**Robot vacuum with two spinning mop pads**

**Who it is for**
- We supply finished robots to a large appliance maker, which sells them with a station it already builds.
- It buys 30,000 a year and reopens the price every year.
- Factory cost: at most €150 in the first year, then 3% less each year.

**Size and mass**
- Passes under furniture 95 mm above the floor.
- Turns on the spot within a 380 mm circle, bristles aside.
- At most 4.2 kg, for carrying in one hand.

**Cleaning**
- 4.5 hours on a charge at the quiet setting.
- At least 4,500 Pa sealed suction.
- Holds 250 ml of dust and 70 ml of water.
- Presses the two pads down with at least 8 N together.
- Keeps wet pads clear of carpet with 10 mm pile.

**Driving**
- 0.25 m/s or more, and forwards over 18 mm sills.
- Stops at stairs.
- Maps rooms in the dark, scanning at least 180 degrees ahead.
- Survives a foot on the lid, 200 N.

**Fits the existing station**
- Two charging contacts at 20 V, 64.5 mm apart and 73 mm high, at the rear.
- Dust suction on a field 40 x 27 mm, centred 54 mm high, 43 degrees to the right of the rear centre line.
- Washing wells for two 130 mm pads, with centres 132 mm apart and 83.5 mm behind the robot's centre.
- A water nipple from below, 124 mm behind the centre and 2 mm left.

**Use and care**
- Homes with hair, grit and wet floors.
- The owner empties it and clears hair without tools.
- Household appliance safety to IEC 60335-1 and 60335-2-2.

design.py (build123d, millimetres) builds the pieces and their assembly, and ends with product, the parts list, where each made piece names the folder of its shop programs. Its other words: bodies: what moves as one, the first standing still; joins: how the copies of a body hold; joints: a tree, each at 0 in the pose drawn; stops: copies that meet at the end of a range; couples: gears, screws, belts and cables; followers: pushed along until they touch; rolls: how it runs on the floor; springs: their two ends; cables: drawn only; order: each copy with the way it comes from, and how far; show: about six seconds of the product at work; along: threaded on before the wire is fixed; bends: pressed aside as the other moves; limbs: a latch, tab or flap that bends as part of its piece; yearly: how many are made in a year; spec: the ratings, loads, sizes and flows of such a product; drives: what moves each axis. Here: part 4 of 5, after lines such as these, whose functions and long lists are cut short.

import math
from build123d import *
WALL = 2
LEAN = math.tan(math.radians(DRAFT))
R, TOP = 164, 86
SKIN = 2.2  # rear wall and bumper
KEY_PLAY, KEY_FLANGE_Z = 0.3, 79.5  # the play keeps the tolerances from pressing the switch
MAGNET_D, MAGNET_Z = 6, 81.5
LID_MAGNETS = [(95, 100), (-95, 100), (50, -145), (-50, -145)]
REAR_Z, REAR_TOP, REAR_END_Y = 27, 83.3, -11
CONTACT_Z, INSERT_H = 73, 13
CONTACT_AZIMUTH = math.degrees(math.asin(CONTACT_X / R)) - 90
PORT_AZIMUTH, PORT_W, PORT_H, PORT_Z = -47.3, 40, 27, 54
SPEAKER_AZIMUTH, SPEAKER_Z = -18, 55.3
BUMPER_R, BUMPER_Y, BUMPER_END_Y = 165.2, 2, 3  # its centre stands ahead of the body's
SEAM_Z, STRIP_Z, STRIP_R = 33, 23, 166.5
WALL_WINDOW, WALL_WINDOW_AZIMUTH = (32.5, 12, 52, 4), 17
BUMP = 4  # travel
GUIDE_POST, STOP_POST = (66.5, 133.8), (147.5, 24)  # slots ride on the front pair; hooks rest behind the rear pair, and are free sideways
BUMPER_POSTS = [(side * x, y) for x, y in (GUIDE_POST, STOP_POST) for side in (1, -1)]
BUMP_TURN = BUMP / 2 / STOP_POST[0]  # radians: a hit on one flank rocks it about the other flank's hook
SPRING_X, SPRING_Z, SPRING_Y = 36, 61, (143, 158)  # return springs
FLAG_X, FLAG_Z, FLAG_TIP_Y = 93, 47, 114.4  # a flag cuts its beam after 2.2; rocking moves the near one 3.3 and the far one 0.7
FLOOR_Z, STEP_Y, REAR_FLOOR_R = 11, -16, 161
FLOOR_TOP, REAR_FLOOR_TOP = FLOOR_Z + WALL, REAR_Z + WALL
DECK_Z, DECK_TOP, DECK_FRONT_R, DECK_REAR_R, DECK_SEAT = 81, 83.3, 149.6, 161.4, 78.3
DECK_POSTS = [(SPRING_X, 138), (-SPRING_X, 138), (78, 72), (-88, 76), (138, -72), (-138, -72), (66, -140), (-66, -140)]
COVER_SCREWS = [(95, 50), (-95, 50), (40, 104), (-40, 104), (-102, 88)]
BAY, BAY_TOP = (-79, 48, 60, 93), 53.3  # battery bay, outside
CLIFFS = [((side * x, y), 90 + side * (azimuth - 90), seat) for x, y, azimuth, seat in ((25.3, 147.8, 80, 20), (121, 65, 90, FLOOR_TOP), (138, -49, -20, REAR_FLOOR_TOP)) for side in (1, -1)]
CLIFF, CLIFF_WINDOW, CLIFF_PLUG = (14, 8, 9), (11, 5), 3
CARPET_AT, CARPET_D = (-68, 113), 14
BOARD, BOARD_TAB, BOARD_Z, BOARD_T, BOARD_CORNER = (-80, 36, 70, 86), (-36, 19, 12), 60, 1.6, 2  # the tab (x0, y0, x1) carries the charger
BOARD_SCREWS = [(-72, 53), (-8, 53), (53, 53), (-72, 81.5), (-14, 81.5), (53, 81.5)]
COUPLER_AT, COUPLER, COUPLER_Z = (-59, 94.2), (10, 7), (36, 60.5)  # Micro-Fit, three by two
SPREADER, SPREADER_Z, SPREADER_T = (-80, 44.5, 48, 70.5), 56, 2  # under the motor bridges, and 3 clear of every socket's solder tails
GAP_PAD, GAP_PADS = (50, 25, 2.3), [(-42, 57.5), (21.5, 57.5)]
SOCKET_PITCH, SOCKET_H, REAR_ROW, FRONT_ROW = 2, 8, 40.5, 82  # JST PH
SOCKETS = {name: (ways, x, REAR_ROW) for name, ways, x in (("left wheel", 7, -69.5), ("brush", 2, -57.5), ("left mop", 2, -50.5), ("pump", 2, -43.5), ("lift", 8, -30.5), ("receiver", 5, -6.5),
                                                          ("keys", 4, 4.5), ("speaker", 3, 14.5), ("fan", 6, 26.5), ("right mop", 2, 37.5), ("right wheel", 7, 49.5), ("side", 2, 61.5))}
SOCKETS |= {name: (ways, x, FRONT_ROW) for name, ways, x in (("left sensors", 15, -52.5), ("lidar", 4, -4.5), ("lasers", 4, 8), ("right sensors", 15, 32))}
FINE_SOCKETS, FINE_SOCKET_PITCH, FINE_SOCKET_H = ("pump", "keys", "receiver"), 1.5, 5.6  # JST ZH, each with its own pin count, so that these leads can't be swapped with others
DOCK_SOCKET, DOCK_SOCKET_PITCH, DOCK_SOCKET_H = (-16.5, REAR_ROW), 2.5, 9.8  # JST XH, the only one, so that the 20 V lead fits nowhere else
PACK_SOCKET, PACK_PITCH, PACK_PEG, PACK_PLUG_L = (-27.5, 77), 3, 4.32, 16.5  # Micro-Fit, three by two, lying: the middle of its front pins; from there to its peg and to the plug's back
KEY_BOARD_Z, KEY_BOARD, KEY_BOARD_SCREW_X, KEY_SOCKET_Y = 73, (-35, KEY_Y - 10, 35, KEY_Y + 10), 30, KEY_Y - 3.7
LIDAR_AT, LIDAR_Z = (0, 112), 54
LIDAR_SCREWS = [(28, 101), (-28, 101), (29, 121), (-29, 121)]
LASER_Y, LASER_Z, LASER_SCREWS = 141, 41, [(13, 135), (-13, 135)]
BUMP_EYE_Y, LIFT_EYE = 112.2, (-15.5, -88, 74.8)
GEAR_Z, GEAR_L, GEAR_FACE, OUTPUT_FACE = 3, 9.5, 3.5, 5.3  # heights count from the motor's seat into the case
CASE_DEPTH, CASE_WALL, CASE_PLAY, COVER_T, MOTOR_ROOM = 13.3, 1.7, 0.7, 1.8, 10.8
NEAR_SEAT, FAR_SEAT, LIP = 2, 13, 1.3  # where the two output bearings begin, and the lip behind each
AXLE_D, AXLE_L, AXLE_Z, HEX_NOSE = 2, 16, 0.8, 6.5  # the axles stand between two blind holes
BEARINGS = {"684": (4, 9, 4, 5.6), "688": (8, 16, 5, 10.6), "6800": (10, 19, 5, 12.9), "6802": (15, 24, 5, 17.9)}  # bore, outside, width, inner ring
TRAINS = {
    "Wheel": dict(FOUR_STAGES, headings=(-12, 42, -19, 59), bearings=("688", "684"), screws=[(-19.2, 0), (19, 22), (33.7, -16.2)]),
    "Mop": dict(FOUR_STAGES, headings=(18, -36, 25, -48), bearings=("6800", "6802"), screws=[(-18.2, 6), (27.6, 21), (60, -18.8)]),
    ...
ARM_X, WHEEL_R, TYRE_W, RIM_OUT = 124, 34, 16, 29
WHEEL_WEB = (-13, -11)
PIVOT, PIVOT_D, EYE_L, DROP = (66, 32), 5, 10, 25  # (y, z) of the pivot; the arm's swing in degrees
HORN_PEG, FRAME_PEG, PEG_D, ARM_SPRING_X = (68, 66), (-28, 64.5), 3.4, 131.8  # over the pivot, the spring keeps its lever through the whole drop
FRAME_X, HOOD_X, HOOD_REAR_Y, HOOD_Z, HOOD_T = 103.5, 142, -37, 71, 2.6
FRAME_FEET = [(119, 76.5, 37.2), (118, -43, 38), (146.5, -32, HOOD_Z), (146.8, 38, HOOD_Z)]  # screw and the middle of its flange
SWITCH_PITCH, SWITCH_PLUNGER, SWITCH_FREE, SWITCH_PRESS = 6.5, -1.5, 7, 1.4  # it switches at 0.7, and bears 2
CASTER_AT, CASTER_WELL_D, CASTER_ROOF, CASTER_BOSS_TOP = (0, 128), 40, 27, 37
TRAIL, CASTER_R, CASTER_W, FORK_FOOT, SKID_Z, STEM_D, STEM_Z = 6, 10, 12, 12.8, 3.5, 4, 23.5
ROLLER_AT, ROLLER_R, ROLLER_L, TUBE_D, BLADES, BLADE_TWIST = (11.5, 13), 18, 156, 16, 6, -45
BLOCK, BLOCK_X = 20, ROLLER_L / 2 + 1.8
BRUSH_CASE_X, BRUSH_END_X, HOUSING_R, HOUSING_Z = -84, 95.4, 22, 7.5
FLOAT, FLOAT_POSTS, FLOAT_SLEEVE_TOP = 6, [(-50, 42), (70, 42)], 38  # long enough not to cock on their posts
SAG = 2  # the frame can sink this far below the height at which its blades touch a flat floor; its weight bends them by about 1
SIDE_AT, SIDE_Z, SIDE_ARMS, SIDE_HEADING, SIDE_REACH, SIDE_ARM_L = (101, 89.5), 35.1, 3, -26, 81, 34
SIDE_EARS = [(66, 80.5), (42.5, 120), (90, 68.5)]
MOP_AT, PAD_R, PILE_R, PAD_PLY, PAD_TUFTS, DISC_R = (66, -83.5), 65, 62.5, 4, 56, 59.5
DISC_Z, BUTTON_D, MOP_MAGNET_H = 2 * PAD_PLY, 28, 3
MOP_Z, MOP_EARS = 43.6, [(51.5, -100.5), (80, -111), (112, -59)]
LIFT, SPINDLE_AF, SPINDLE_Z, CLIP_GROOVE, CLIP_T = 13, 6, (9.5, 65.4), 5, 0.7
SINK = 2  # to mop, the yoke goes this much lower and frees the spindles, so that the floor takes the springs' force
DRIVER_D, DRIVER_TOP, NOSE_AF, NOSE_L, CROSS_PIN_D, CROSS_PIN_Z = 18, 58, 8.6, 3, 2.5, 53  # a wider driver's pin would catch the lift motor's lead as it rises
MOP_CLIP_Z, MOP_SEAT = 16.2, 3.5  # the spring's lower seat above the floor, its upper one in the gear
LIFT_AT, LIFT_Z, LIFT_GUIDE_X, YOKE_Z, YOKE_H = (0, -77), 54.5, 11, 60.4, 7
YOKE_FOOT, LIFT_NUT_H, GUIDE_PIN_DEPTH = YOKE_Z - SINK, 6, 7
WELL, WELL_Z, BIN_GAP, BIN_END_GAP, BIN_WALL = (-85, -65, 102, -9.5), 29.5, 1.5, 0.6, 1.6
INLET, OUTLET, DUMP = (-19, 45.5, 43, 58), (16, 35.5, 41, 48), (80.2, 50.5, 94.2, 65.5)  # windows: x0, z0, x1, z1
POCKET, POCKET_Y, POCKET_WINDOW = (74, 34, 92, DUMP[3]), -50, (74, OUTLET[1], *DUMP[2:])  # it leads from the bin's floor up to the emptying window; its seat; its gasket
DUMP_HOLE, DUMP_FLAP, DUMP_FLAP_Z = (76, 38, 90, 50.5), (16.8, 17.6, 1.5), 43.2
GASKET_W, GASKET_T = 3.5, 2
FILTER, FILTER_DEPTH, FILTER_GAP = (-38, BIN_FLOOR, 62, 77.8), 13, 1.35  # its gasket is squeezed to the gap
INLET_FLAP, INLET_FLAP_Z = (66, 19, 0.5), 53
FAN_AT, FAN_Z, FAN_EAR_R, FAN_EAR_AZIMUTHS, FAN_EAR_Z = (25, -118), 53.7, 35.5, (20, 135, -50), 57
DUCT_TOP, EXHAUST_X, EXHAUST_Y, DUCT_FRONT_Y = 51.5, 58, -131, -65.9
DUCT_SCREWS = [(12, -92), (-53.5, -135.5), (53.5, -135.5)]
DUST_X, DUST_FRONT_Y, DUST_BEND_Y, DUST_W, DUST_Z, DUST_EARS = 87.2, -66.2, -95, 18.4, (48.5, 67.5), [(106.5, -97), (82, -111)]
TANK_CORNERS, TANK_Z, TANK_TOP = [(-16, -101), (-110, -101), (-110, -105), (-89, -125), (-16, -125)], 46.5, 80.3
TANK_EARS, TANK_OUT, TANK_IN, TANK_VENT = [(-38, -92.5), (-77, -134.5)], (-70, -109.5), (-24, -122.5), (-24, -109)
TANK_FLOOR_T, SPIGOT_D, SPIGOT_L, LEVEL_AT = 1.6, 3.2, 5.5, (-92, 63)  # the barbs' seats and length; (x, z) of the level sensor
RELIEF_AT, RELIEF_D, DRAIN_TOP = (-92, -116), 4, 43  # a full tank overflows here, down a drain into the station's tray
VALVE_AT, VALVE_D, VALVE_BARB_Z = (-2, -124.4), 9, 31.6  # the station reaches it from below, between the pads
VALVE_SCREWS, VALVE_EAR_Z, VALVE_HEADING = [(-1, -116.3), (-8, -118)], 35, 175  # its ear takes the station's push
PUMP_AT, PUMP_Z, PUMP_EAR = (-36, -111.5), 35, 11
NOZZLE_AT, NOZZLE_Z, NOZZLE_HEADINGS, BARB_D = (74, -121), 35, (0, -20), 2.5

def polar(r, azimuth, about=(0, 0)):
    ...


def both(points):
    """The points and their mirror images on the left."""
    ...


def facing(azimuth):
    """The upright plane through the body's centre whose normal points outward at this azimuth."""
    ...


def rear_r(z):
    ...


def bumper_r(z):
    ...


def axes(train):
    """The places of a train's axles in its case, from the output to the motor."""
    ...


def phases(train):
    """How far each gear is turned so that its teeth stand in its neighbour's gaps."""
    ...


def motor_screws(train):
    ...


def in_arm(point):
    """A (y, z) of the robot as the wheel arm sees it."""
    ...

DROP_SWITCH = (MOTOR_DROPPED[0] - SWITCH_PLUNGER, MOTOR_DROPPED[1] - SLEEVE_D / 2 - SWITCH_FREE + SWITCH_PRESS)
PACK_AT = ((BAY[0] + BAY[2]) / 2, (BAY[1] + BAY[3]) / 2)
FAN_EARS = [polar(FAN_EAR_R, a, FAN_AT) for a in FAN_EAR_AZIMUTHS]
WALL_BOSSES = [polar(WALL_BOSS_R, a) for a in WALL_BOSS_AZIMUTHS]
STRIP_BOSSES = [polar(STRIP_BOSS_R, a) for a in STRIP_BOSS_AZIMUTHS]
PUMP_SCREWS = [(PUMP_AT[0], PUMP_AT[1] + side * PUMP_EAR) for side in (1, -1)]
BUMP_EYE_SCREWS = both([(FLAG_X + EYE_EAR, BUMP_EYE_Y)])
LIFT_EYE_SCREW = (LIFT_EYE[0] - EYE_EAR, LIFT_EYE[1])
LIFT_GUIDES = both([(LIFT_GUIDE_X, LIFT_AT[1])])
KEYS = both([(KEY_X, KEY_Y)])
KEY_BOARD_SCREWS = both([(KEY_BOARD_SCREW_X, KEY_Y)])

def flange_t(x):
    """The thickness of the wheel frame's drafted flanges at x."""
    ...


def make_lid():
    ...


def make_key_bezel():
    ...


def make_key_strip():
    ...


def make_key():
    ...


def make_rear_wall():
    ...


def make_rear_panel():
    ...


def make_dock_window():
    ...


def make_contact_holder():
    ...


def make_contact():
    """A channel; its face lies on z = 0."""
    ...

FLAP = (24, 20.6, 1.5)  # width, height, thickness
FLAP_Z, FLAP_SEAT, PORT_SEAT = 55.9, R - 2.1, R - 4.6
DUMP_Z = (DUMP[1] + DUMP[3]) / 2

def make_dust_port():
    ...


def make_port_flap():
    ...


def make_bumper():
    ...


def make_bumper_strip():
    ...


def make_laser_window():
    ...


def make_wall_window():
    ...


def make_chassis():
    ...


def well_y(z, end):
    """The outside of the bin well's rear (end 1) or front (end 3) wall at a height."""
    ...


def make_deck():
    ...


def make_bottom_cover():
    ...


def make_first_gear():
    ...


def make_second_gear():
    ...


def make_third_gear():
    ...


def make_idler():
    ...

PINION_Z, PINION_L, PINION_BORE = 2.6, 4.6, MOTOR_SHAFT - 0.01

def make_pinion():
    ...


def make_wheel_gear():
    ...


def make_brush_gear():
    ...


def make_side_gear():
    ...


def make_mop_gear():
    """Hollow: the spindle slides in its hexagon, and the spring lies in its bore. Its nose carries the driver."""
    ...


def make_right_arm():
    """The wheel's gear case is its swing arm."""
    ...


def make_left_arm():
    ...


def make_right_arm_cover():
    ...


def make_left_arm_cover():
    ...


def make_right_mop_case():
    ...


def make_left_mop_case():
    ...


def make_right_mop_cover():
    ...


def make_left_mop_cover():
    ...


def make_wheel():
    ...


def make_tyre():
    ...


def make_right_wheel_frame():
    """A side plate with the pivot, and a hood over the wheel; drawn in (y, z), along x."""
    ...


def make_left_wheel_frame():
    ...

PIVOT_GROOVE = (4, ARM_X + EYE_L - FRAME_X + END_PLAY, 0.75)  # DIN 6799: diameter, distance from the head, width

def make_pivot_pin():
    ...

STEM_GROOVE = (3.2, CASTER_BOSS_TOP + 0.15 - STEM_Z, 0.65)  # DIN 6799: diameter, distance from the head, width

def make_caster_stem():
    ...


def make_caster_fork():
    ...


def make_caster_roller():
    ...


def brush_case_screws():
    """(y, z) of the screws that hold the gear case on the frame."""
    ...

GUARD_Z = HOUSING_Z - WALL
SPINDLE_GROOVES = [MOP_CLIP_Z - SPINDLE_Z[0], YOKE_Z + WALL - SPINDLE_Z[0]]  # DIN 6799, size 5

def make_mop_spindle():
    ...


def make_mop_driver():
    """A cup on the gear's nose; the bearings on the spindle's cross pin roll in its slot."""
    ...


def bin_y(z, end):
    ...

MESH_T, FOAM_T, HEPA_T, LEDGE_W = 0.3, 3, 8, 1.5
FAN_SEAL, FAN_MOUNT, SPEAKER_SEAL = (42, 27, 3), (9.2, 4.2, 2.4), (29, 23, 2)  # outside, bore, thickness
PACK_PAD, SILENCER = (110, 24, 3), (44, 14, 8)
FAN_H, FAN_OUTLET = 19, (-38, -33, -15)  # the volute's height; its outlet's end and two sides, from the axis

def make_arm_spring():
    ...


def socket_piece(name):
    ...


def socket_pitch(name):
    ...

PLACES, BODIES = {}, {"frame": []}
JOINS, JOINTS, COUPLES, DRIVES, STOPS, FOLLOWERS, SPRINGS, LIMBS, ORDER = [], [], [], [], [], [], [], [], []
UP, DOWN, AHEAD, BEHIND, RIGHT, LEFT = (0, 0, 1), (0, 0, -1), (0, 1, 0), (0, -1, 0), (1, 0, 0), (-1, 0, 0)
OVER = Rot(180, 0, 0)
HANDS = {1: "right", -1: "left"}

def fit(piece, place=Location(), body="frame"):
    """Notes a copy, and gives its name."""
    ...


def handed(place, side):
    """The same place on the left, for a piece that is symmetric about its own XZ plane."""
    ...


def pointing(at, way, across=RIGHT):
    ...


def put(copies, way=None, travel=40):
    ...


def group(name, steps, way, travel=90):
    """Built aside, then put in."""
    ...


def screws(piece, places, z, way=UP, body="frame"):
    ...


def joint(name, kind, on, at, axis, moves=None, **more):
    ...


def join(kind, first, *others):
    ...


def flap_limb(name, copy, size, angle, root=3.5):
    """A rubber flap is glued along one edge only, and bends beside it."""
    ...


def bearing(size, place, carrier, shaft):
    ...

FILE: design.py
def gearbox(train, name, seat, side, carrier, pieces, rating, turns=None):
    """A motor and its train in a case. Gives the steps that build it, its case, and a function for places in it."""
    data, spots, angles, turns = TRAINS[train], axes(train), phases(train), turns or name
    at = lambda spot, z=0, angle=0, over=False: handed(seat * Pos(*spot, z) * Rot(0, 0, angle) * (OVER if over else Location()), side)
    into = tuple(Plane(at((0, 0))).z_dir)
    back = tuple(-v for v in into)
    case, cover, output = fit(pieces[0], at((0, 0)), carrier), fit(pieces[1], at((0, 0)), carrier), fit(pieces[2], at((0, 0)), turns)
    joint(name, "hinge", carrier, at((0, 0), GEAR_Z + 5).position, into, turns)
    stages = [f"{name} gear {k}" for k in range(len(spots) - 2, 0, -1)] + [f"{name} rotor"]
    gears = [fit(piece, at(spot, GEAR_Z + GEAR_L * over, angle, over), body) for (piece, over), spot, angle, body in zip(data["gears"], spots[1:], angles[1:], stages)]
    pinion = fit("Pinion", at(spots[-1], PINION_Z, angles[-1]), stages[-1])
    motor, shaft = fit(f"{train} motor", at(spots[-1], 0, data["headings"][-1]), carrier), fit(f"{train} motor shaft", at(spots[-1]), stages[-1])
    for body, before, spot, gear, mate, (driven, driver) in zip(stages, [name] + stages, spots[1:], gears + [pinion], [output] + gears, data["meshes"]):
        joint(body, "hinge", carrier, at(spot, GEAR_Z + 2).position, into)
        COUPLES.append({"follows": body, "drive": before, "ratio": -driven[0] / driver[0], "between": [gear, mate]})
    DRIVES.append({"joint": name, "by": [motor, shaft], **rating})
    axles = [fit("Axle", at(spot, AXLE_Z), carrier) for spot in spots[1:-1]]
    near = bearing(data["bearings"][0], at((0, 0), NEAR_SEAT - BEARINGS[data["bearings"][0]][2]), carrier, turns)
    far = bearing(data["bearings"][1], at((0, 0), FAR_SEAT), carrier, turns)
    join("press", case, near[0], *axles), join("press", cover, far[0]), join("press", output, near[1], far[1]), join("press", shaft, pinion)
    low = [gear for gear, (_, over) in zip(gears, data["gears"]) if not over]
    high = [gear for gear in gears if gear not in low]
    stack = [output, *low, *high] if train == "Side" else [*low, *high, output]
    steps = [put(case), put([motor, shaft], back, 45), put([fit("Motor screw", at(spot, WALL), carrier) for spot in motor_screws(train)], into, 20), put(pinion, into, 20), put(axles, into, 20), put(near, into, 25),
             *[put(gear, into, 35) for gear in stack], put(far, into, 20), put(cover, into, 25), put([fit("Small screw", at(spot, CASE_DEPTH + COVER_T), carrier) for spot in data["screws"]], into, 14)]
    return steps, case, at


def hanging(at, z):
    """A case that hangs upside down, with its motor on top."""
    return pointing((*at, z), DOWN)


# The chassis, its floor sensors and the caster
chassis = fit("Chassis")
cliffs = [fit("Cliff sensor", Pos(*at, seat) * Rot(0, 0, a + 90)) for at, a, seat in CLIFFS]
carpet = fit("Carpet sensor", Pos(*CARPET_AT, FLOOR_TOP))
coupler = fit("Pack coupler", Pos(*COUPLER_AT))
join("glue", chassis, *cliffs, carpet), join("snap", coupler, chassis)
roller_at = (CASTER_AT[0], CASTER_AT[1] + TRAIL, CASTER_R)
fork, stem = fit("Caster fork", Pos(*CASTER_AT), "caster"), fit("Caster stem", pointing((*CASTER_AT, STEM_Z), DOWN), "caster")
caster_roller, caster_axle = fit("Caster roller", pointing(roller_at, RIGHT, AHEAD), "caster roller"), fit("Caster axle", pointing(roller_at, RIGHT, AHEAD) * Pos(0, 0, -9), "caster")
stem_clip = fit("Stem clip", Pos(*CASTER_AT, STEM_Z + STEM_GROOVE[1] + 0.02), "caster")
join("press", fork, stem, caster_axle), join("snap", stem_clip, stem)
joint("caster", "hinge", "frame", (*CASTER_AT, CASTER_ROOF + 5), UP)
joint("caster roller", "hinge", "caster", roller_at, RIGHT)
ORDER += [put(chassis), put(cliffs + [carpet], UP), put(coupler, UP, 30), *group("caster", [put(fork), put(stem, DOWN), put(caster_roller, DOWN), put(caster_axle, RIGHT)], DOWN, 45), put(stem_clip, LEFT, 10)]

# The side brush's drive
steps, *_ = gearbox("Side", "side brush", hanging(SIDE_AT, SIDE_Z), 1, "frame", ("Side case", "Side cover", "Side gear"), {"rated": 0.044, "peak": 0.2, "speed": 1200})
ORDER += [*group("side drive", steps, UP), screws("Screw", SIDE_EARS, SIDE_Z)]

# The two wheel modules
TYRES = []
for side, hand in HANDS.items():
    arm_body, wheel_body, out, inward = f"{hand} arm", f"{hand} wheel", (side, 0, 0), (-side, 0, 0)
    steps, arm, at = gearbox("Wheel", wheel_body, Plane.YZ.offset(ARM_X).location * Pos(0, WHEEL_R), side, arm_body, (f"{hand.title()} arm", f"{hand.title()} arm cover", "Wheel gear"), {"rated": 0.3, "peak": 0.8, "speed": 505})
    wheel, tyre, frame = fit("Wheel", at((0, 0)), wheel_body), fit("Tyre", at((0, 0)), wheel_body), fit(f"{hand.title()} wheel frame")
    pin, pin_clip = fit("Pivot pin", at(in_arm(PIVOT), EYE_L), arm_body), fit("Pivot clip", at(in_arm(PIVOT), EYE_L - PIVOT_GROOVE[1] - CLIP_T - 0.02, 135), arm_body)
    switch_place = Plane.YZ.offset(FRAME_X + WALL).location * Pos(*DROP_SWITCH) if side > 0 else Plane.YZ.offset(-FRAME_X - WALL - 5.8).location * Pos(*DROP_SWITCH)
    switch, plunger = fit("Drop switch", switch_place), fit("Drop switch plunger", switch_place, f"{hand} drop switch")
    hook, eye = [Vector(side * ARM_SPRING_X, *peg) for peg in (FRAME_PEG, HORN_PEG)]
    along = (eye - hook).normalized()
    hook, eye = hook + along * PEG_D / 2, eye - along * PEG_D / 2
    spring = fit("Arm spring", pointing(hook, along))
    join("overmould", tyre, wheel), join("press", arm, pin), join("snap", pin_clip, pin), join("glue", frame, switch)
    joint(arm_body, "hinge", "frame", (side * (ARM_X + FRAME_X) / 2, *PIVOT), RIGHT, range=[0, DROP], lifted=True)
    joint(f"{hand} drop switch", "slide", "frame", (switch_place * Pos(SWITCH_PLUNGER, SWITCH_FREE, 2.9)).position, DOWN, range=[0, 2])
    STOPS += [{"joint": arm_body, "at": angle, "between": [arm, frame]} for angle in (0, DROP)]
    FOLLOWERS.append({"joint": f"{hand} drop switch", "between": [plunger, arm], "toward": -1})
    SPRINGS.append({"copy": spring, "from": ["frame", tuple(hook)], "to": [arm_body, tuple(eye)]})
    TYRES.append([wheel_body, tyre])
    steps += [*group(f"{hand} wheel", [put(wheel), put(tyre) | {"in_place": "poured"}], inward, 30),  # the tyre is injected over the wheel
              put(fit("Screw", at((0, 0), WHEEL_WEB[0], 0, True), wheel_body), inward, 14)]
    ORDER += group(f"{hand} wheel module", [put(frame), put([switch, plunger], out, 20), *group(arm_body, steps, out, 70), put(pin, out, 40), put(pin_clip, (0, *polar(1, -45)), 12), put(spring, out, 20)], UP)
    ORDER += [screws("Screw", [(side * x, y)], z + flange_t(x) / 2) for x, y, z in FRAME_FEET]

# The brush frame with its drive
seat = pointing((BRUSH_CASE_X, ROLLER_AT[1], ROLLER_R), LEFT, UP)
steps, *_ = gearbox("Brush", "main brush", seat, 1, "brush frame", ("Brush case", "Brush cover", "Brush gear"), {"rated": 0.05, "peak": 0.14, "speed": 7800})
brush_frame, boot = fit("Brush frame", body="brush frame"), fit("Throat boot", body="brush frame")
join("glue", boot, brush_frame)
joint("brush float", "slide", "frame", (*FLOAT_POSTS[0], FLOAT_SLEEVE_TOP - 8), UP, "brush frame", range=[-SAG, FLOAT], holds_by="load", lifted=True)  # greased; it rides on the floor, sinks into dips and rises on carpet
case_screws = [put(fit("Small screw", pointing((BRUSH_CASE_X + WALL, *at), RIGHT, UP), "brush frame")) | {"path": [[20, 0, 0], [0, way * 35, 0]]} for at, way in zip(brush_case_screws(), (1, -1))]
ORDER += group("brush module", [put(brush_frame), *group("brush drive", steps, LEFT, 60), *case_screws, put(boot, BEHIND, 20)], UP)
ORDER.append(float_screws := screws("Flange screw", FLOAT_POSTS, FLOAT_SLEEVE_TOP + FLOAT))
STOPS += [{"joint": "brush float", "at": -SAG, "between": [brush_frame, chassis]}, {"joint": "brush float", "at": FLOAT, "between": [brush_frame, float_screws["put"][0]]}]

# The air duct with the lift motor
air_duct, duct_gasket, silencer = fit("Air duct"), fit("Duct gasket", Pos(0, 0, REAR_FLOOR_TOP)), fit("Silencer", Pos(-22, -144, REAR_FLOOR_TOP))
lift_motor, lead_screw = fit("Lift motor", Pos(*LIFT_AT, LIFT_Z)), fit("Lead screw", Pos(*LIFT_AT, LIFT_Z), "lift screw")
guide_pins = [fit("Guide pin", Pos(*at, YOKE_FOOT - GUIDE_PIN_DEPTH)) for at in LIFT_GUIDES]
yoke, lift_nut = fit("Yoke", body="yoke"), fit("Lift nut", Pos(*LIFT_AT, YOKE_Z), "yoke")
join("glue", chassis, silencer, duct_gasket), join("press", air_duct, *guide_pins), join("press", yoke, lift_nut)
joint("mop lift", "slide", "frame", (*LIFT_GUIDES[0], YOKE_Z + YOKE_H / 2), UP, "yoke", range=[-SINK, LIFT])
joint("lift screw", "hinge", "frame", (*LIFT_AT, LIFT_Z), UP)
COUPLES.append({"follows": "lift screw", "drive": "mop lift", "ratio": -360 / 0.7, "between": [lead_screw, lift_nut]})
DRIVES.append({"joint": "mop lift", "by": [lift_motor, lead_screw], "rated": 22, "peak": 70, "speed": 5})
ORDER += [put([silencer, duct_gasket], UP), *group("air duct", [put(air_duct), put([lift_motor, lead_screw], DOWN, 55), screws("Lift screw", both([(4.5, LIFT_AT[1])]), LIFT_Z + WALL), put(guide_pins, UP)], UP), screws("Screw", DUCT_SCREWS, REAR_Z, DOWN)]

# The two mop drives, and the yoke over them
SPINDLES, top_clips = {}, []
for side, hand in HANDS.items():
    mop, float_body, centre = f"{hand} mop", f"{hand} pad", (side * MOP_AT[0], MOP_AT[1])
    steps, *_ = gearbox("Mop", mop, hanging(MOP_AT, MOP_Z), side, "frame", (f"{hand.title()} mop case", f"{hand.title()} mop cover", "Mop gear"), {"rated": 0.28, "peak": 0.8, "speed": 960})
    SPINDLES[side] = spindle = fit("Mop spindle", Pos(*centre, SPINDLE_Z[0]), float_body)
    low, high = [fit("Spindle clip", Pos(*centre, SPINDLE_Z[0] + z) * Rot(0, 0, 90), float_body) for z in SPINDLE_GROOVES]
    spring = fit("Mop spring", Pos(*centre, MOP_CLIP_Z + CLIP_T), mop)
    driver, cross_pin = fit("Mop driver", Pos(*centre), mop), fit("Cross pin", pointing((centre[0], centre[1] - DRIVER_D / 2, CROSS_PIN_Z), AHEAD), float_body)
    pin_bearings = [fit("Pin bearing", pointing((centre[0], centre[1] + y, CROSS_PIN_Z), way), float_body) for y, way in ((-DRIVER_D / 2, AHEAD), (DRIVER_D / 2, BEHIND))]
    join("snap", low, spindle), join("snap", high, spindle), join("press", spindle, cross_pin), join("press", cross_pin, *pin_bearings), join("press", f"Mop gear-{len(SPINDLES)}", driver)
    joint(f"{hand} pad lift", "slide", mop, (*centre, MOP_Z), UP, float_body, range=[-SINK, LIFT])
    FOLLOWERS.append({"joint": f"{hand} pad lift", "between": [high, yoke], "toward": -1})  # on a floor the pad stays at 0 while the yoke sinks
    SPRINGS.append({"copy": spring, "from": [float_body, (*centre, MOP_CLIP_Z + CLIP_T)], "to": [mop, (*centre, MOP_Z - MOP_SEAT)]})
    steps += [put(driver, UP, 15), *group(f"{hand} spindle", [put(spindle), put(low, BEHIND, 12), put(spring, UP, 50)], DOWN, 60), put(cross_pin, BEHIND, 25), *[put(copy, way, 15) for copy, way in zip(pin_bearings, (BEHIND, AHEAD))]]
    ORDER += [*group(f"{mop} drive", steps, UP), screws("Screw", [(side * x, y) for x, y in MOP_EARS], MOP_Z)]
    top_clips.append(put(high, BEHIND, 1) | {"path": [[0, -5.5, 0], [0, 0, 20]]})
ORDER += [*group("yoke", [put(yoke), put(lift_nut, DOWN, 15)], UP, 30), *top_clips]

# Pump, tank, fan and hood
pump, tank, tank_floor, valve = fit("Pump", Pos(*PUMP_AT, PUMP_Z)), fit("Tank"), fit("Tank floor"), fit("Refill valve", Pos(*VALVE_AT))
fan, impeller = fit("Fan", Pos(*FAN_AT, FAN_Z)), fit("Impeller", Pos(*FAN_AT, FAN_Z), "fan")
fan_seal, fan_mounts, hood = fit("Fan seal", Pos(*FAN_AT, DUCT_TOP)), [fit("Fan mount", Pos(*at, FAN_EAR_Z - 2)) for at in FAN_EARS], fit("Exhaust hood")
join("weld", tank, tank_floor), join("glue", tank, membrane := fit("Vent membrane", Pos(*TANK_VENT, TANK_TOP))), join("glue", air_duct, fan_seal), join("glue", fan, hood)
joint("fan", "hinge", "frame", (*FAN_AT, FAN_Z + FAN_H), UP)
DRIVES.append({"joint": "fan", "by": [fan, impeller], "rated": 0.009, "peak": 0.018, "speed": 180000})
nozzles = [fit("Nozzle", Pos(*at, NOZZLE_Z) * Rot(0, 0, heading)) for at, heading in zip(both([NOZZLE_AT]), NOZZLE_HEADINGS)]
barbs, relief = [fit("Tank barb", Pos(*at, TANK_Z)) for at in (TANK_OUT, TANK_IN)], fit("Relief valve", Pos(*RELIEF_AT, TANK_Z))
level = fit("Level sensor", pointing((LEVEL_AT[0], TANK_CORNERS[0][1] + 4 - (LEVEL_AT[1] - TANK_Z - TANK_FLOOR_T) * LEAN, LEVEL_AT[1]), (0, 1, LEAN)))
join("press", chassis, *nozzles), join("press", tank_floor, *barbs, relief), join("glue", tank, level)
steps = [put(tank_floor), put([*barbs, relief], UP, 15), put(tank, UP), put(membrane, UP, 10), put(level, AHEAD, 10)]
ORDER += [put([valve, *nozzles], UP, 60), screws("Small screw", VALVE_SCREWS, VALVE_EAR_Z + 1.6), put(pump, UP, 60), screws("Small screw", PUMP_SCREWS, PUMP_Z + 1.6), *group("tank", steps, UP), screws("Screw", TANK_EARS, TANK_Z + TANK_FLOOR_T),
          put(fit("Optical switch", pointing(LIFT_EYE, DOWN, LEFT)), UP), screws("Small screw", [LIFT_EYE_SCREW], LIFT_EYE[2] + 1),
          put([fan_seal, *fan_mounts], UP), *group("fan", [put([fan, impeller]), put(hood, UP)], UP, 40), screws("Shoulder screw", FAN_EARS, FAN_EAR_Z + 2)]

# Lasers, bumper switches and main board
lidar, lidar_head = fit("Lidar", Pos(*LIDAR_AT, LIDAR_Z)), fit("Lidar head", Pos(*LIDAR_AT, LIDAR_Z), "lidar")
main_board, sockets = fit("Main board", Pos(0, 0, BOARD_Z)), [fit(socket_piece(name), Pos(x, y, BOARD_Z + BOARD_T)) for name, (_, x, y) in SOCKETS.items()]
sockets += [fit("Pack socket", Pos(*PACK_SOCKET, BOARD_Z + BOARD_T)), fit("Dock socket", Pos(*DOCK_SOCKET, BOARD_Z + BOARD_T))]
spreader, gap_pads = fit("Heat spreader", Pos(0, 0, SPREADER_Z)), [fit("Gap pad", Pos(*at, SPREADER_Z + SPREADER_T)) for at in GAP_PADS]
join("solder", main_board, *sockets), join("glue", spreader, *gap_pads)
joint("lidar", "hinge", "frame", (*LIDAR_AT, LIDAR_Z + 5), UP)
DRIVES.append({"joint": "lidar", "by": [lidar, lidar_head], "rated": 0.002, "peak": 0.005, "speed": 2160})
ORDER += [put(fit("Laser module"), UP), screws("Small screw", LASER_SCREWS, LASER_Z + WALL), put([lidar, lidar_head], UP), screws("Screw", LIDAR_SCREWS, LIDAR_Z + 2.5),
          put([fit("Optical switch", pointing((side * FLAG_X, BUMP_EYE_Y, FLAG_Z), (0, 0, side), (side, 0, 0))) for side in HANDS], UP), screws("Small screw", BUMP_EYE_SCREWS, FLAG_Z + 1),
          put(spreader, UP), put(gap_pads, UP, 10), *group("main board", [put(main_board), put(sockets, UP, 12)], UP, 40), screws("Small screw", BOARD_SCREWS, BOARD_Z + BOARD_T)]

# The rear wall with its panel, port and speaker
turn_to = lambda azimuth: Rot(0, 0, azimuth + 90)
outward = lambda azimuth, way=1: (*polar(way, azimuth), 0)
about_panel = lambda side: Location() if side > 0 else Pos(0, 0, 2 * CONTACT_Z) * Rot(0, 180, 0)
rear_wall, panel, dock_window = fit("Rear wall"), fit("Rear panel"), fit("Dock window")
holders = [fit("Contact holder", about_panel(side)) for side in HANDS]
contacts = [fit("Contact", about_panel(side) * facing(CONTACT_AZIMUTH).location * Pos(0, CONTACT_Z, R - 0.3)) for side in HANDS]
receiver = fit("Dock receiver", Plane.XZ.location * Pos(0, CONTACT_Z, math.sqrt((rear_r(CONTACT_Z - 4) - SKIN - 1.2) ** 2 - 10 ** 2) - 4))
port, flap = fit("Dust port", turn_to(PORT_AZIMUTH)), fit("Port flap", facing(PORT_AZIMUTH).location * Pos(0, FLAP_Z, FLAP_SEAT))
port_gasket = fit("Dump gasket", facing(PORT_AZIMUTH).location * Pos(0, DUMP_Z, PORT_SEAT - GASKET_T))
flap_limb("port flap", flap, FLAP, 60)  # the station's suction opens it, and the robot's holds it shut
speaker_place = facing(SPEAKER_AZIMUTH).location * Pos(0, SPEAKER_Z, rear_r(SPEAKER_Z) - SKIN - SPEAKER_SEAL[2])
speaker, speaker_seal = [fit(f"Speaker {part}", speaker_place) for part in ("gasket", "basket", "cone", "terminals")], fit("Speaker seal", speaker_place)
join("glue", rear_wall, panel, port, speaker_seal), join("weld", panel, dock_window, *holders), join("glue", dock_window, receiver), join("glue", port, flap, port_gasket), join("glue", speaker_seal, speaker[0])
for holder, contact in zip(holders, contacts):
    join("glue", holder, contact)
ORDER += group("rear wall", [put(rear_wall), put(panel, AHEAD, 20), put([dock_window, *holders], AHEAD, 20), put(contacts, BEHIND, 12), put(receiver, AHEAD, 20), put(port, outward(PORT_AZIMUTH, -1), 20),
                             put(flap, outward(PORT_AZIMUTH), 10), put(port_gasket, outward(PORT_AZIMUTH, -1), 10), put(speaker_seal, outward(SPEAKER_AZIMUTH, -1), 20), put(speaker, outward(SPEAKER_AZIMUTH, -1), 20)], BEHIND, 160)
ORDER.append(screws("Screw", WALL_BOSSES, REAR_Z, DOWN))

# The bumper
forward, BUMP_ROCK = Pos(0, BUMPER_Y), round(math.degrees(BUMP_TURN), 2)
bumper, strip = fit("Bumper", forward, "bumper"), fit("Bumper strip", forward, "bumper")
laser_window, wall_window = fit("Laser window", forward * turn_to(90), "bumper"), fit("Wall window", forward * turn_to(0), "bumper")
wall_sensor = fit("Wall sensor", forward * facing(WALL_WINDOW_AZIMUTH).location * Pos(0, WALL_WINDOW[2], math.sqrt((bumper_r(WALL_WINDOW[2] + 4) - SKIN - 1.15) ** 2 - 11 ** 2) - 4), "bumper")
bumper_springs = [fit("Bumper spring", pointing((side * SPRING_X, SPRING_Y[0], SPRING_Z), AHEAD), "bumper") for side in HANDS]
SPRINGS += [{"copy": copy, "from": ["frame", (side * SPRING_X, SPRING_Y[0], SPRING_Z)], "to": ["bumper", (side * SPRING_X, SPRING_Y[1], SPRING_Z)]} for copy, side in zip(bumper_springs, HANDS)]
join("glue", bumper, laser_window, wall_window), join("glue", wall_window, wall_sensor)
joint("bumper", "turn-slide", "frame", (0, GUIDE_POST[1], SEAM_Z - 1), BEHIND, about=UP, range={"slide": [0, BUMP], "turn": [-BUMP_ROCK, BUMP_ROCK]}, after={"bumper.slide": BUMP / 2})
STOPS += [{"joint": "bumper.slide", "at": at, "between": [copy, chassis]} for at, copy in ((0, strip), (BUMP, bumper))]
ORDER += group("bumper", [put(bumper), put(laser_window, BEHIND, 20), put(wall_window, LEFT, 20), put(wall_sensor, outward(WALL_WINDOW_AZIMUTH, -1), 20), put(strip, DOWN, 20),
                          screws("Small screw", [(x, y + BUMPER_Y) for x, y in STRIP_BOSSES], SEAM_Z - WALL, DOWN, "bumper"), put(bumper_springs, BEHIND, 20)], UP, 70)
ORDER.append(screws("Bumper screw", BUMPER_POSTS, SEAM_Z + 0.3) | {"travel": 70})

# The deck with its keys, gaskets and dust duct
deck, bezel, key_strip, key_board = fit("Deck"), fit("Key bezel"), fit("Key strip"), fit("Key board", Pos(0, 0, KEY_BOARD_Z))
deck_magnets = [fit("Magnet", Pos(*at, MAGNET_Z - 2)) for at in LID_MAGNETS]
dust_duct, dust_top = fit("Dust duct"), fit("Dust duct top")
key_socket = fit("Side socket", Pos(0, KEY_SOCKET_Y, KEY_BOARD_Z + BOARD_T))
join("solder", key_socket, key_board)
keys, key_steps = [], [put(key_board), put(key_socket, UP, 10)]
for name, at in zip(("home key", "power key"), KEYS):
    keys.append(fit("Key", Pos(*at), name))
    case, button = fit("Tact switch", Pos(*at, KEY_BOARD_Z + BOARD_T)), fit("Tact button", Pos(*at, KEY_BOARD_Z + BOARD_T), name)
    join("solder", case, key_board)
    joint(name, "slide", "frame", (*at, DECK_Z + 1), DOWN, range=[-KEY_PLAY, 0.25])
    STOPS.append({"joint": name, "at": -KEY_PLAY, "between": [keys[-1], deck]})
    key_steps.append(put([case, button], UP, 10))


def on_well(piece, window, end, inside):
    """A gasket on the bin well's rear (end 1) or front (end 3) wall."""
    x, z, out = (window[0] + window[2]) / 2, (window[1] + window[3]) / 2, -1 if end == 1 else 1
    normal = Vector(0, out, -LEAN).normalized()
    return fit(piece, pointing(Vector(x, well_y(z, end) - out * (WALL + WALL * LEAN) * inside, z), -normal if inside else normal))


inner_gaskets = [on_well("Inlet gasket", INLET, 3, True), on_well("Outlet gasket", OUTLET, 1, True), on_well("Pocket gasket", POCKET_WINDOW, 1, True)]
outer_gaskets = [on_well("Outlet gasket", OUTLET, 1, False), on_well("Dump gasket", DUMP, 1, False)]
join("glue", deck, bezel, key_strip, *deck_magnets, *inner_gaskets, *outer_gaskets), join("weld", dust_duct, dust_top)
ORDER += group("deck", [put(deck), put(keys, DOWN, 20), *group("key board", key_steps, DOWN, 20), screws("Small screw", KEY_BOARD_SCREWS, KEY_BOARD_Z, DOWN), put(bezel, UP, 10), put(key_strip, UP, 10), put(deck_magnets, UP, 10),
                        put(inner_gaskets[0], BEHIND, 15), put(inner_gaskets[1:], AHEAD, 15), put(outer_gaskets, BEHIND, 15),
                        *group("dust duct", [put(dust_duct), put(dust_top, UP, 10)], DOWN, 45), screws("Small screw", DUST_EARS, DUST_Z[1], DOWN)], UP, 70)
ORDER.append(screws("Screw", DECK_POSTS, DECK_SEAT + 1.8))

# From below: battery, cover, roller, guard, side brush and mops
pack_pad = fit("Pack pad", Pos(PACK_AT[0], PACK_AT[1] - 2, BAY_TOP - WALL - PACK_PAD[2]))
join("glue", chassis, pack_pad)
ORDER += [put(pack_pad, DOWN, 50), put(fit("Battery", Pos(*PACK_AT, FLOOR_Z)), DOWN, 50), put(fit("Bottom cover"), DOWN, 20), screws("Screw", COVER_SCREWS, FLOOR_TOP - 1.4, DOWN)]
roller_place = lambda side, z=0: pointing((ROLLER_AT[0] + side * z, ROLLER_AT[1], ROLLER_R), (side, 0, 0), UP)
tube, blades = fit("Roller tube", roller_place(1), "main brush"), fit("Roller blades", roller_place(1), "main brush")
join("overmould", blades, tube)
steps = [put(tube), put(blades) | {"in_place": "poured"}]  # the rubber is cured onto the tube in a press
for side in HANDS:
    cap, holder = fit("Roller cap", roller_place(side, ROLLER_L / 2), "main brush"), fit("Bearing block", roller_place(side, BLOCK_X), "brush frame")
    rings = bearing("688", roller_place(side, BLOCK_X), "brush frame", "main brush")
    join("press", cap, tube, rings[1]), join("press", holder, rings[0])
    steps += [put(copies, (side, 0, 0), 25) for copies in (cap, rings, holder)]
guard, floor_blade = fit("Brush guard", body="brush frame"), fit("Floor blade", Pos(ROLLER_AT[0], ROLLER_AT[1] - 18.2, GUARD_Z), "brush frame")
join("snap", guard, brush_frame), join("glue", guard, floor_blade)
ORDER += [*group("roller", steps, DOWN, 45), *group("guard", [put(guard), put(floor_blade, DOWN, 10)], DOWN, 25)]
side_place = Pos(*SIDE_AT) * Rot(0, 0, SIDE_HEADING)
side_brush, TUFTS = fit("Side brush", side_place, "side brush"), [fit("Bristle tuft", side_place * Rot(0, 0, 360 * k / SIDE_ARMS), "side brush") for k in range(SIDE_ARMS)]
join("glue", side_brush, *TUFTS), join("snap", side_brush, "Side gear-1")
ORDER += group("side brush", [put(side_brush), put(TUFTS, DOWN, 10)], DOWN, 20)
for side, hand in HANDS.items():
    centre, body = Pos(side * MOP_AT[0], MOP_AT[1]), f"{hand} pad"
    disc, magnet = fit("Mop disc", centre, body), fit("Mop magnet", centre * Pos(0, 0, SPINDLE_Z[0] - MOP_MAGNET_H), body)
    upper, lower = fit("Pad back", centre * Pos(0, 0, PAD_PLY) * Rot(0, 0, 180 / PAD_TUFTS), body), fit("Pad pile", centre, body)
    join("glue", disc, magnet, upper), join("sew", upper, lower), join("magnet", magnet, SPINDLES[side])
    ORDER += group(body, [put(disc), put(magnet, UP, 15), put(upper, DOWN, 15), put(lower, DOWN, 15)], DOWN, 20)

# From above: the bin with its filters, and the lid
filter_at = lambda depth: pointing(((FILTER[0] + FILTER[2]) / 2, bin_y(mid := (FILTER[1] + FILTER[3]) / 2, 1) + BIN_WALL + FILTER_GAP, mid), (0, -1, -LEAN)) * Pos(0, 0, depth - FILTER_DEPTH)
dust_bin, bin_lid, filter_frame = fit("Bin", body="bin"), fit("Bin lid", body="bin"), fit("Filter frame", filter_at(0), "bin")
filters = [fit(piece, filter_at(depth), "bin") for piece, depth in (("Filter mesh", 0), ("Filter foam", MESH_T), ("HEPA filter", MESH_T + FOAM_T))]
filter_gasket = fit("Filter gasket", filter_at(FILTER_DEPTH), "bin")
inlet_flap = fit("Inlet flap", pointing(((INLET[0] + INLET[2]) / 2, bin_y(INLET_FLAP_Z, 3) - BIN_WALL, INLET_FLAP_Z), (0, -1, LEAN)), "bin")
dump_flap = fit("Dump flap", pointing(((POCKET[0] + POCKET[2]) / 2, POCKET_Y, DUMP_FLAP_Z), BEHIND, LEFT), "bin")
join("snap", bin_lid, dust_bin), join("glue", filter_frame, filters[2], filter_gasket), join("glue", *filters[:2])  # the HEPA pack is potted in; the foam, faced with the mesh, pulls out for washing
join("glue", dust_bin, inlet_flap, dump_flap)
flap_limb("inlet flap", inlet_flap, INLET_FLAP, 70), flap_limb("dump flap", dump_flap, DUMP_FLAP, 45)
lid, lid_magnets = fit("Lid", body="lid"), [fit("Magnet", Pos(*at, MAGNET_Z), "lid") for at in LID_MAGNETS]
join("glue", lid, *lid_magnets)
joint("lid", "slide", "frame", (*LID_MAGNETS[0], MAGNET_Z), UP, range=[0, 90], loose=True)
joint("bin", "slide", "frame", (10, -38, 60), UP, range=[0, 60], loose=True, after={"lid": 90})
steps = [put(filter_frame), *[put(layer, AHEAD, 15) for layer in filters[::-1]], put(filter_gasket, BEHIND, 15)]
ORDER += group("bin", [put(dust_bin), put(inlet_flap) | {"path": [[0, -3, 0], [0, 0, 45]]}, put(dump_flap, BEHIND, 20), *group("filter", steps, UP, 55), put(bin_lid, UP, 15)], UP, 60)
ORDER += group("lid", [put(lid), put(lid_magnets, DOWN, 10)], UP, 20)


# ======== Leads and water tubes

BEND, TIGHT_BEND = 3.6, 3.1  # diameters
SENSOR, SERIAL = "red black yellow", "red black yellow white"  # supply, ground and signals


def cable(d, colours, corners, ends_on="frame", bend=BEND):
    """A core for each colour, side by side along straight runs and rounded corners. The last corner and the end move with the body named."""
    colours, points = colours.split(), [Vector(corner) for corner in corners]
    ways = [(b - a).normalized() for a, b in zip(points, points[1:])]
    spread = (d + 0.04) / 2 / math.sin(math.pi / len(colours)) if len(colours) > 1 else 0
    rounded = lambda vector: [round(v, 3) for v in vector]
    cores = []
    for k, colour in enumerate(colours):
        aside = Plane((0, 0, 0), z_dir=ways[0]).x_dir.rotate(Axis((0, 0, 0), ways[0]), 360 * k / len(colours)) * spread
        through = [(points[0] + aside, ways[0])]
        for corner, before, after in zip(points[1:], ways, ways[1:]):
            turn = before.get_angle(after)
            leg = (bend * d + spread) * math.tan(math.radians(turn) / 2)
            through.append((corner - before * leg + aside, before))
            aside = aside.rotate(Axis((0, 0, 0), before.cross(after)), turn)
            through.append((corner + after * leg + aside, after))
        through.append((points[-1] + aside, ways[-1]))
        cores.append({"d": d, "finish": f"{colour} rubber", "through": [[ends_on if n >= len(through) - 3 else "frame", rounded(at), rounded(way)] for n, (at, way) in enumerate(through)]})
    return cores


def tube(corners):
    return cable(3, "white", corners, bend=TIGHT_BEND)


def plug(socket, pin, z):
    """A lead leaves its plug on the main board over its middle pin, and rises to z."""
    ways, x, y = SOCKETS[socket]
    top = BOARD_Z + BOARD_T + (FINE_SOCKET_H if socket in FINE_SOCKETS else SOCKET_H)
    return [(x + (pin - (ways + 1) / 2) * socket_pitch(socket), y - 0.6, height) for height in (top, z)]


def cliff_plug(k, z):
    """A lead comes down from z into a cliff sensor."""
    at, _, seat = CLIFFS[k]
    return [(*at, z), (*at, seat + CLIFF[2] - CLIFF_PLUG)]


CABLES = [
    *tube([(*TANK_OUT, TANK_Z - SPIGOT_L), (*TANK_OUT, VALVE_BARB_Z), (-58, TANK_OUT[1], VALVE_BARB_Z)]),  # water, tank to pump
    *tube([(*polar(9, VALVE_HEADING, VALVE_AT), VALVE_BARB_Z), (*TANK_IN, VALVE_BARB_Z), (*TANK_IN, TANK_Z - SPIGOT_L)]),  # water, refill valve to tank
    *tube([(-54, -125.5, 40), (-56, -125.5, 40), (-66.9, -123.6, 37), (-68.4, -123.1, 37)]),  # water, pump to left pad
    *tube([(-42, -125.5, 40), (-39, -125.5, 40), (-21, -126, 40.5), (18, -83, 55), (49, -93, 53.5), (81.5, -107, 56), (98, -121, 37), (80, -121, 37)]),  # water, pump to right pad
    *cable(0.8, "white yellow black blue", [*plug("keys", 2.5, 78.5), (37.5, -0.5, 66), (57.5, 54, 74), (0, 54, 76.8), (0, 57.6, 76.8)]),  # key board: its loop of 170 lets the deck stand beside the robot while it is plugged in
    *cable(1.6, "red red", [(-30.5, 93.5, 65.3), (-30.5, 103, 65.3), (-56, 94.2, 68), (-56, 94.2, 60.5)]),  # battery, plus
    *cable(1.6, "black black", [(-24.5, 93.5, 65.3), (-24.5, 121.5, 65.3), (-62, 94.2, 67.5), (-62, 94.2, 60.5)]),  # battery, minus
    *cable(1, "yellow", [(-27.5, 93.5, 63.8), (-27.5, 109, 63.8), (-59, 95.7, 64.5), (-59, 95.7, 60.5)]),  # battery, thermistor
    *cable(1, "red black blue white yellow", [*plug("right wheel", 3, 81), (37.5, 51, 71), (86.8, 64.4, 67.4), (86.8, 57.7, 56.3)], "right arm"),  # right wheel motor and encoder
    *cable(1, "red black blue white yellow", [*plug("left wheel", 3, 76.5), (-94.5, 46.5, 71), (-86.8, 61.4, 62.4), (-86.8, 57.7, 56.3)], "left arm"),  # left wheel motor and encoder
    *cable(1.2, "red", [*plug("brush", 1, 80.5), (-39, 26.5, 63.5), (-37.4, 24.4, 51.3), (-42.9, 24.4, 51.3)], "brush frame"),  # brush motor, plus
    *cable(1.2, "black", [*plug("brush", 2, 78.5), (-40.5, 37, 74), (-35.9, 14.6, 66.4), (-42.9, 14.6, 66.4)], "brush frame"),  # brush motor, minus
    *cable(1.2, "red red black black yellow white", [*plug("fan", 3.5, 78), (100.5, 31.5, 75.5), (120, -33, 78), (102.5, -72.5, 67), (109, -116, 34.5), (53.5, -118, 76), (43.5, -118, 76)]),  # fan
    *cable(1.2, "red", [*plug("right mop", 1, 74), (103, -10.5, 76.5), (117.5, -79.5, 79.5), (120.4, -89.8, 78.4), (125.7, -83.9, 78.4)]),  # right mop motor, plus
    *cable(1.2, "black", [*plug("right mop", 2, 74), (112, -14, 77), (112, -56, 77), (103, -70, 79), (109.1, -75.4, 78.4), (112.3, -71.8, 78.4)]),  # right mop motor, minus
    *cable(1.2, "red", [*plug("left mop", 1, 76), (-50.5, 16.5, 80), (-98, -12.5, 67.5), (-93, -41, 57.5), (-104.1, -81.1, 78.4), (-112.3, -71.8, 78.4)]),  # left mop motor, plus
    *cable(1.2, "black", [*plug("left mop", 2, 74.5), (-37.5, 12, 73), (-86, -9.5, 79), (-94.5, -22, 68.5), (-94, -60.5, 64), (-113.9, -96.9, 78.4), (-125.7, -83.9, 78.4)]),  # left mop motor, minus
    *cable(1.2, "red", [*plug("side", 1, 76), (63.9, 116.9, 65.3), (59.6, 117.6, 65.3)]),  # side brush motor, plus
    *cable(1.2, "black", [*plug("side", 2, 77), (77.3, 96.6, 65.3), (56.8, 99.8, 65.3)]),  # side brush motor, minus
    *cable(1, "red", [*plug("speaker", 1, 75), (128.5, 8, 79.5), (152.5, -32, 68), (144.4, -45.5, 46.4), (148.4, -46.8, 46.4)]),  # speaker, plus
    *cable(1, "black", [*plug("speaker", 3, 73.5), (96, 0.5, 72.5), (124, -37.5, 76), (145.7, -48.8, 46.4), (147.6, -49.4, 46.4)]),  # speaker, minus
    *cable(1, "red", [*plug("pump", 1, 77), (-42.5, 14.5, 79.5), (-91.5, -10, 68.5), (-99, -48.5, 64.5), (-90, -64, 55.5), (-21.5, -83, 41.5), (-13.5, -108, 36.2), (-18.5, -108, 36.2)]),  # pump, plus
    *cable(1, "black", [*plug("pump", 2, 76), (-32.5, 11.5, 80), (-93.5, -13, 71.5), (-99.5, -39.5, 63.5), (-95.5, -62, 58.5), (-21.5, -83.5, 43), (-13.5, -115, 36.2), (-18.5, -115, 36.2)]),  # pump, minus
    *cable(1, "red", [*plug("lift", 1, 72), (-49.5, 41.5, 79), (-89.5, 19, 79.5), (-93, -38.5, 54.5), (-95.5, -55.5, 59.5), (-92, -65, 55), (-64.5, -69.5, 49), (2.5, -88, 29.8), (2.5, -77.7, 29.8)]),  # lift motor, plus
    *cable(1, "black", [*plug("lift", 2, 74), (-43.5, 6.5, 70), (-84, -7.5, 67.5), (-93.5, -27, 61), (-93, -65, 60.5), (-76.5, -70.5, 69.5), (-2.5, -89, 29.8), (-2.5, -77.7, 29.8)]),  # lift motor, minus
    *cable(0.8, SENSOR, [*plug("lift", 4, 74.5), (-40, 0.5, 78.5), (-83, -4.5, 79), (-91.5, -23.5, 68), (-92, -64, 65.5), (-17, -83.5, 50.5), (-4.5, -92, 74.8), (-10, -92, 74.8)]),  # lift switch
    *cable(0.8, SENSOR, [*plug("lift", 7, 73), (-34, 30.5, 73.5), (-46, 14.5, 79), (-94.5, -10, 71), (-97.5, -31.5, 62.5), (-92, -91.5, 72), (-92, -95.3, 72)]),  # water level sensor
    *cable(1.3, "red", [(-17.75, 40, 71.4), (-17.75, 40, 76.5), (-30, 23, 76), (-37.5, 14, 79), (-95, -10, 65), (-93.5, -63.5, 62.5), (-36.5, -75.5, 56.5), (-14, -89, 56.5), (-4.5, -116, 77.5), (31.2, -155.2, 75.4), (31.5, -157, 75.4)]),  # charging contact, plus
    *cable(1.3, "black", [(-15.25, 40, 71.4), (-15.25, 40, 77), (-39, 11.5, 71.5), (-54, -0.5, 71.5), (-91, -11, 67.5), (-91.5, -59, 58), (-82.5, -73, 46.5), (-67.5, -128.5, 43.5), (-39.5, -149, 77), (-30.8, -153.3, 75.4), (-31.5, -157, 75.4)]),  # charging contact, minus
    *cable(0.8, SERIAL, [*plug("receiver", 3, 73), (-39, 8.5, 75.5), (-89.5, -9.5, 71), (-93, -26, 65.5), (-91, -64.5, 60.5), (-60.5, -71.5, 54.5), (-37, -90.5, 57), (-11.5, -96.5, 73), (0, -120.1, 75.5), (0, -156.1, 75.5)]),  # dock receiver
    *cable(0.8, SERIAL, [*plug("lidar", 2.5, 74), (-16, 86, 74), (-14, 88, 57.5), (-5, 88, 57.5)]),  # lidar
    *cable(0.8, SERIAL, [*plug("lasers", 2.5, 76.5), (35.5, 99, 53), (23, 120, 48), (23, 141, 48)]),  # obstacle lasers
    *cable(0.8, SENSOR, [*plug("right sensors", 2, 74.5), (26, 125, 59), *cliff_plug(0, 29.5)]),  # right front cliff sensor
    *cable(0.8, SENSOR, [*plug("left sensors", 14, 76), (-39, 91, 69.5), (-34.5, 122.5, 46.5), *cliff_plug(1, 29.5)]),  # left front cliff sensor
    *cable(0.8, SENSOR, [*plug("right sensors", 11, 77), (126.5, 80.5, 39.5), *cliff_plug(2, 21.5)]),  # right flank cliff sensor
    *cable(0.8, SENSOR, [*plug("left sensors", 5, 76.5), (-96, 97.5, 47), *cliff_plug(3, 22)]),  # left flank cliff sensor
    *cable(0.8, SENSOR, [*plug("right sensors", 14, 73.5), (53, 62.5, 72.5), *cliff_plug(4, 75)]),  # right rear cliff sensor
    *cable(0.8, SENSOR, [*plug("left sensors", 2, 73), (-132, 3, 78), *cliff_plug(5, 72)]),  # left rear cliff sensor
    *cable(0.8, SENSOR, [*plug("right sensors", 5, 81), (93, 103.2, 47), (93, 106.2, 47)]),  # right bumper switch
    *cable(0.8, SENSOR, [*plug("left sensors", 8, 76), (-93, 103.7, 47), (-93, 106.2, 47)]),  # left bumper switch
    *cable(0.8, SENSOR, [*plug("left sensors", 11, 76), (-43, 96, 66), (-68, 113, 27.5), (-68, 113, 26)]),  # carpet sensor
    *cable(0.8, SENSOR, [*plug("right sensors", 8, 75), (58.5, 88, 75.5), (151.5, 48.3, 73.5), (151.5, 48.3, 56.5)], "bumper"),  # wall sensor
    *cable(0.8, "white", [*plug("right wheel", 7, 74), (71, 47.5, 67), (100, 70, 16.5), (108.4, 72.9, 15.1), (108.4, 53.9, 15.1)]),  # right drop switch, signal

    *cable(0.8, "black", [*plug("right wheel", 6, 73.5), (79.5, 66.5, 64), (101, 64, 18), (102, 67.5, 13), (114.5, 48.6, 15.1), (109, 48.6, 15.1)]),  # right drop switch, ground
    *cable(0.8, "white", [*plug("left wheel", 7, 73.5), (-83.5, 62.5, 66), (-108.4, 74.4, 15.1), (-108.4, 53.9, 15.1)]),  # left drop switch, signal
    *cable(0.8, "black", [*plug("left wheel", 6, 79.5), (-112, 88.5, 40), (-112.5, 48.6, 15.1), (-109, 48.6, 15.1)]),  # left drop switch, ground
    *[core for colour, x, low, back in (("red", -56, 14, -74), ("black", -62, 17, -72)) for y, z in ((92.7, 32), (95.7, 38))
      for core in cable(1.6, colour, [(x, y, 36), (x, y, low), (back, y, low), (back, y, z - 6), (back, 89.5, z)], bend=TIGHT_BEND)],  # the pack's own lead, two cores to a pole
    *cable(1, "yellow", [(-59, 94.2, 36), (-59, 94.2, 20), (-67, 94.2, 20), (-67, 94.2, 29), (-67, 89.5, 38)]),  # and its thermistor's
]


# ======== The product

if __name__ == "__main__":
    copies = lambda name, piece: [place * piece for place in PLACES[name]]
    assembly = Compound(children=[
        *copies("Chassis", make_chassis()),  # Chassis
        *copies("Deck", make_deck()),  # Deck
        *copies("Bottom cover", make_bottom_cover()),  # Bottom cover
        *copies("Lid", make_lid()),  # Lid
        *copies("Key bezel", make_key_bezel()),  # Key bezel
        *copies("Key strip", make_key_strip()),  # Key strip
        *copies("Key", make_key()),  # Key
        *copies("Rear wall", make_rear_wall()),  # Rear wall
        *copies("Rear panel", make_rear_panel()),  # Rear panel
        *copies("Dock window", make_dock_window()),  # Dock window
        *copies("Contact holder", make_contact_holder()),  # Contact holder
        *copies("Contact", make_contact()),  # Contact
        *copies("Dust port", make_dust_port()),  # Dust port
        *copies("Port flap", make_port_flap()),  # Port flap
        *copies("Bumper", make_bumper()),  # Bumper
        *copies("Bumper strip", make_bumper_strip()),  # Bumper strip
        *copies("Laser window", make_laser_window()),  # Laser window
        *copies("Wall window", make_wall_window()),  # Wall window
        *copies("First gear", make_first_gear()),  # First gear
        *copies("Second gear", make_second_gear()),  # Second gear
        *copies("Third gear", make_third_gear()),  # Third gear
        *copies("Idler", make_idler()),  # Idler
        *copies("Pinion", make_pinion()),  # Pinion
        *copies("Wheel gear", make_wheel_gear()),  # Wheel gear
        *copies("Mop gear", make_mop_gear()),  # Mop gear
        *copies("Side gear", make_side_gear()),  # Side gear
        *copies("Brush gear", make_brush_gear()),  # Brush gear
        *copies("Right arm", make_right_arm()),  # Right arm
        *copies("Left arm", make_left_arm()),  # Left arm
        *copies("Right arm cover", make_right_arm_cover()),  # Right arm cover
        *copies("Left arm cover", make_left_arm_cover()),  # Left arm cover
        *copies("Right wheel frame", make_right_wheel_frame()),  # Right wheel frame
        *copies("Left wheel frame", make_left_wheel_frame()),  # Left wheel frame
        *copies("Pivot pin", make_pivot_pin()),  # Pivot pin
        *copies("Wheel", make_wheel()),  # Wheel
        *copies("Tyre", make_tyre()),  # Tyre
        *copies("Arm spring", make_arm_spring()),  # Arm spring
        *copies("Caster fork", make_caster_fork()),  # Caster fork
        *copies("Caster roller", make_caster_roller()),  # Caster roller
        *copies("Caster stem", make_caster_stem()),  # Caster stem
        *copies("Right mop case", make_right_mop_case()),  # Right mop case
        *copies("Left mop case", make_left_mop_case()),  # Left mop case
        *copies("Right mop cover", make_right_mop_cover()),  # Right mop cover
        *copies("Left mop cover", make_left_mop_cover()),  # Left mop cover
        *copies("Mop spindle", make_mop_spindle()),  # Mop spindle
        *copies("Mop driver", make_mop_driver()),  # Mop driver
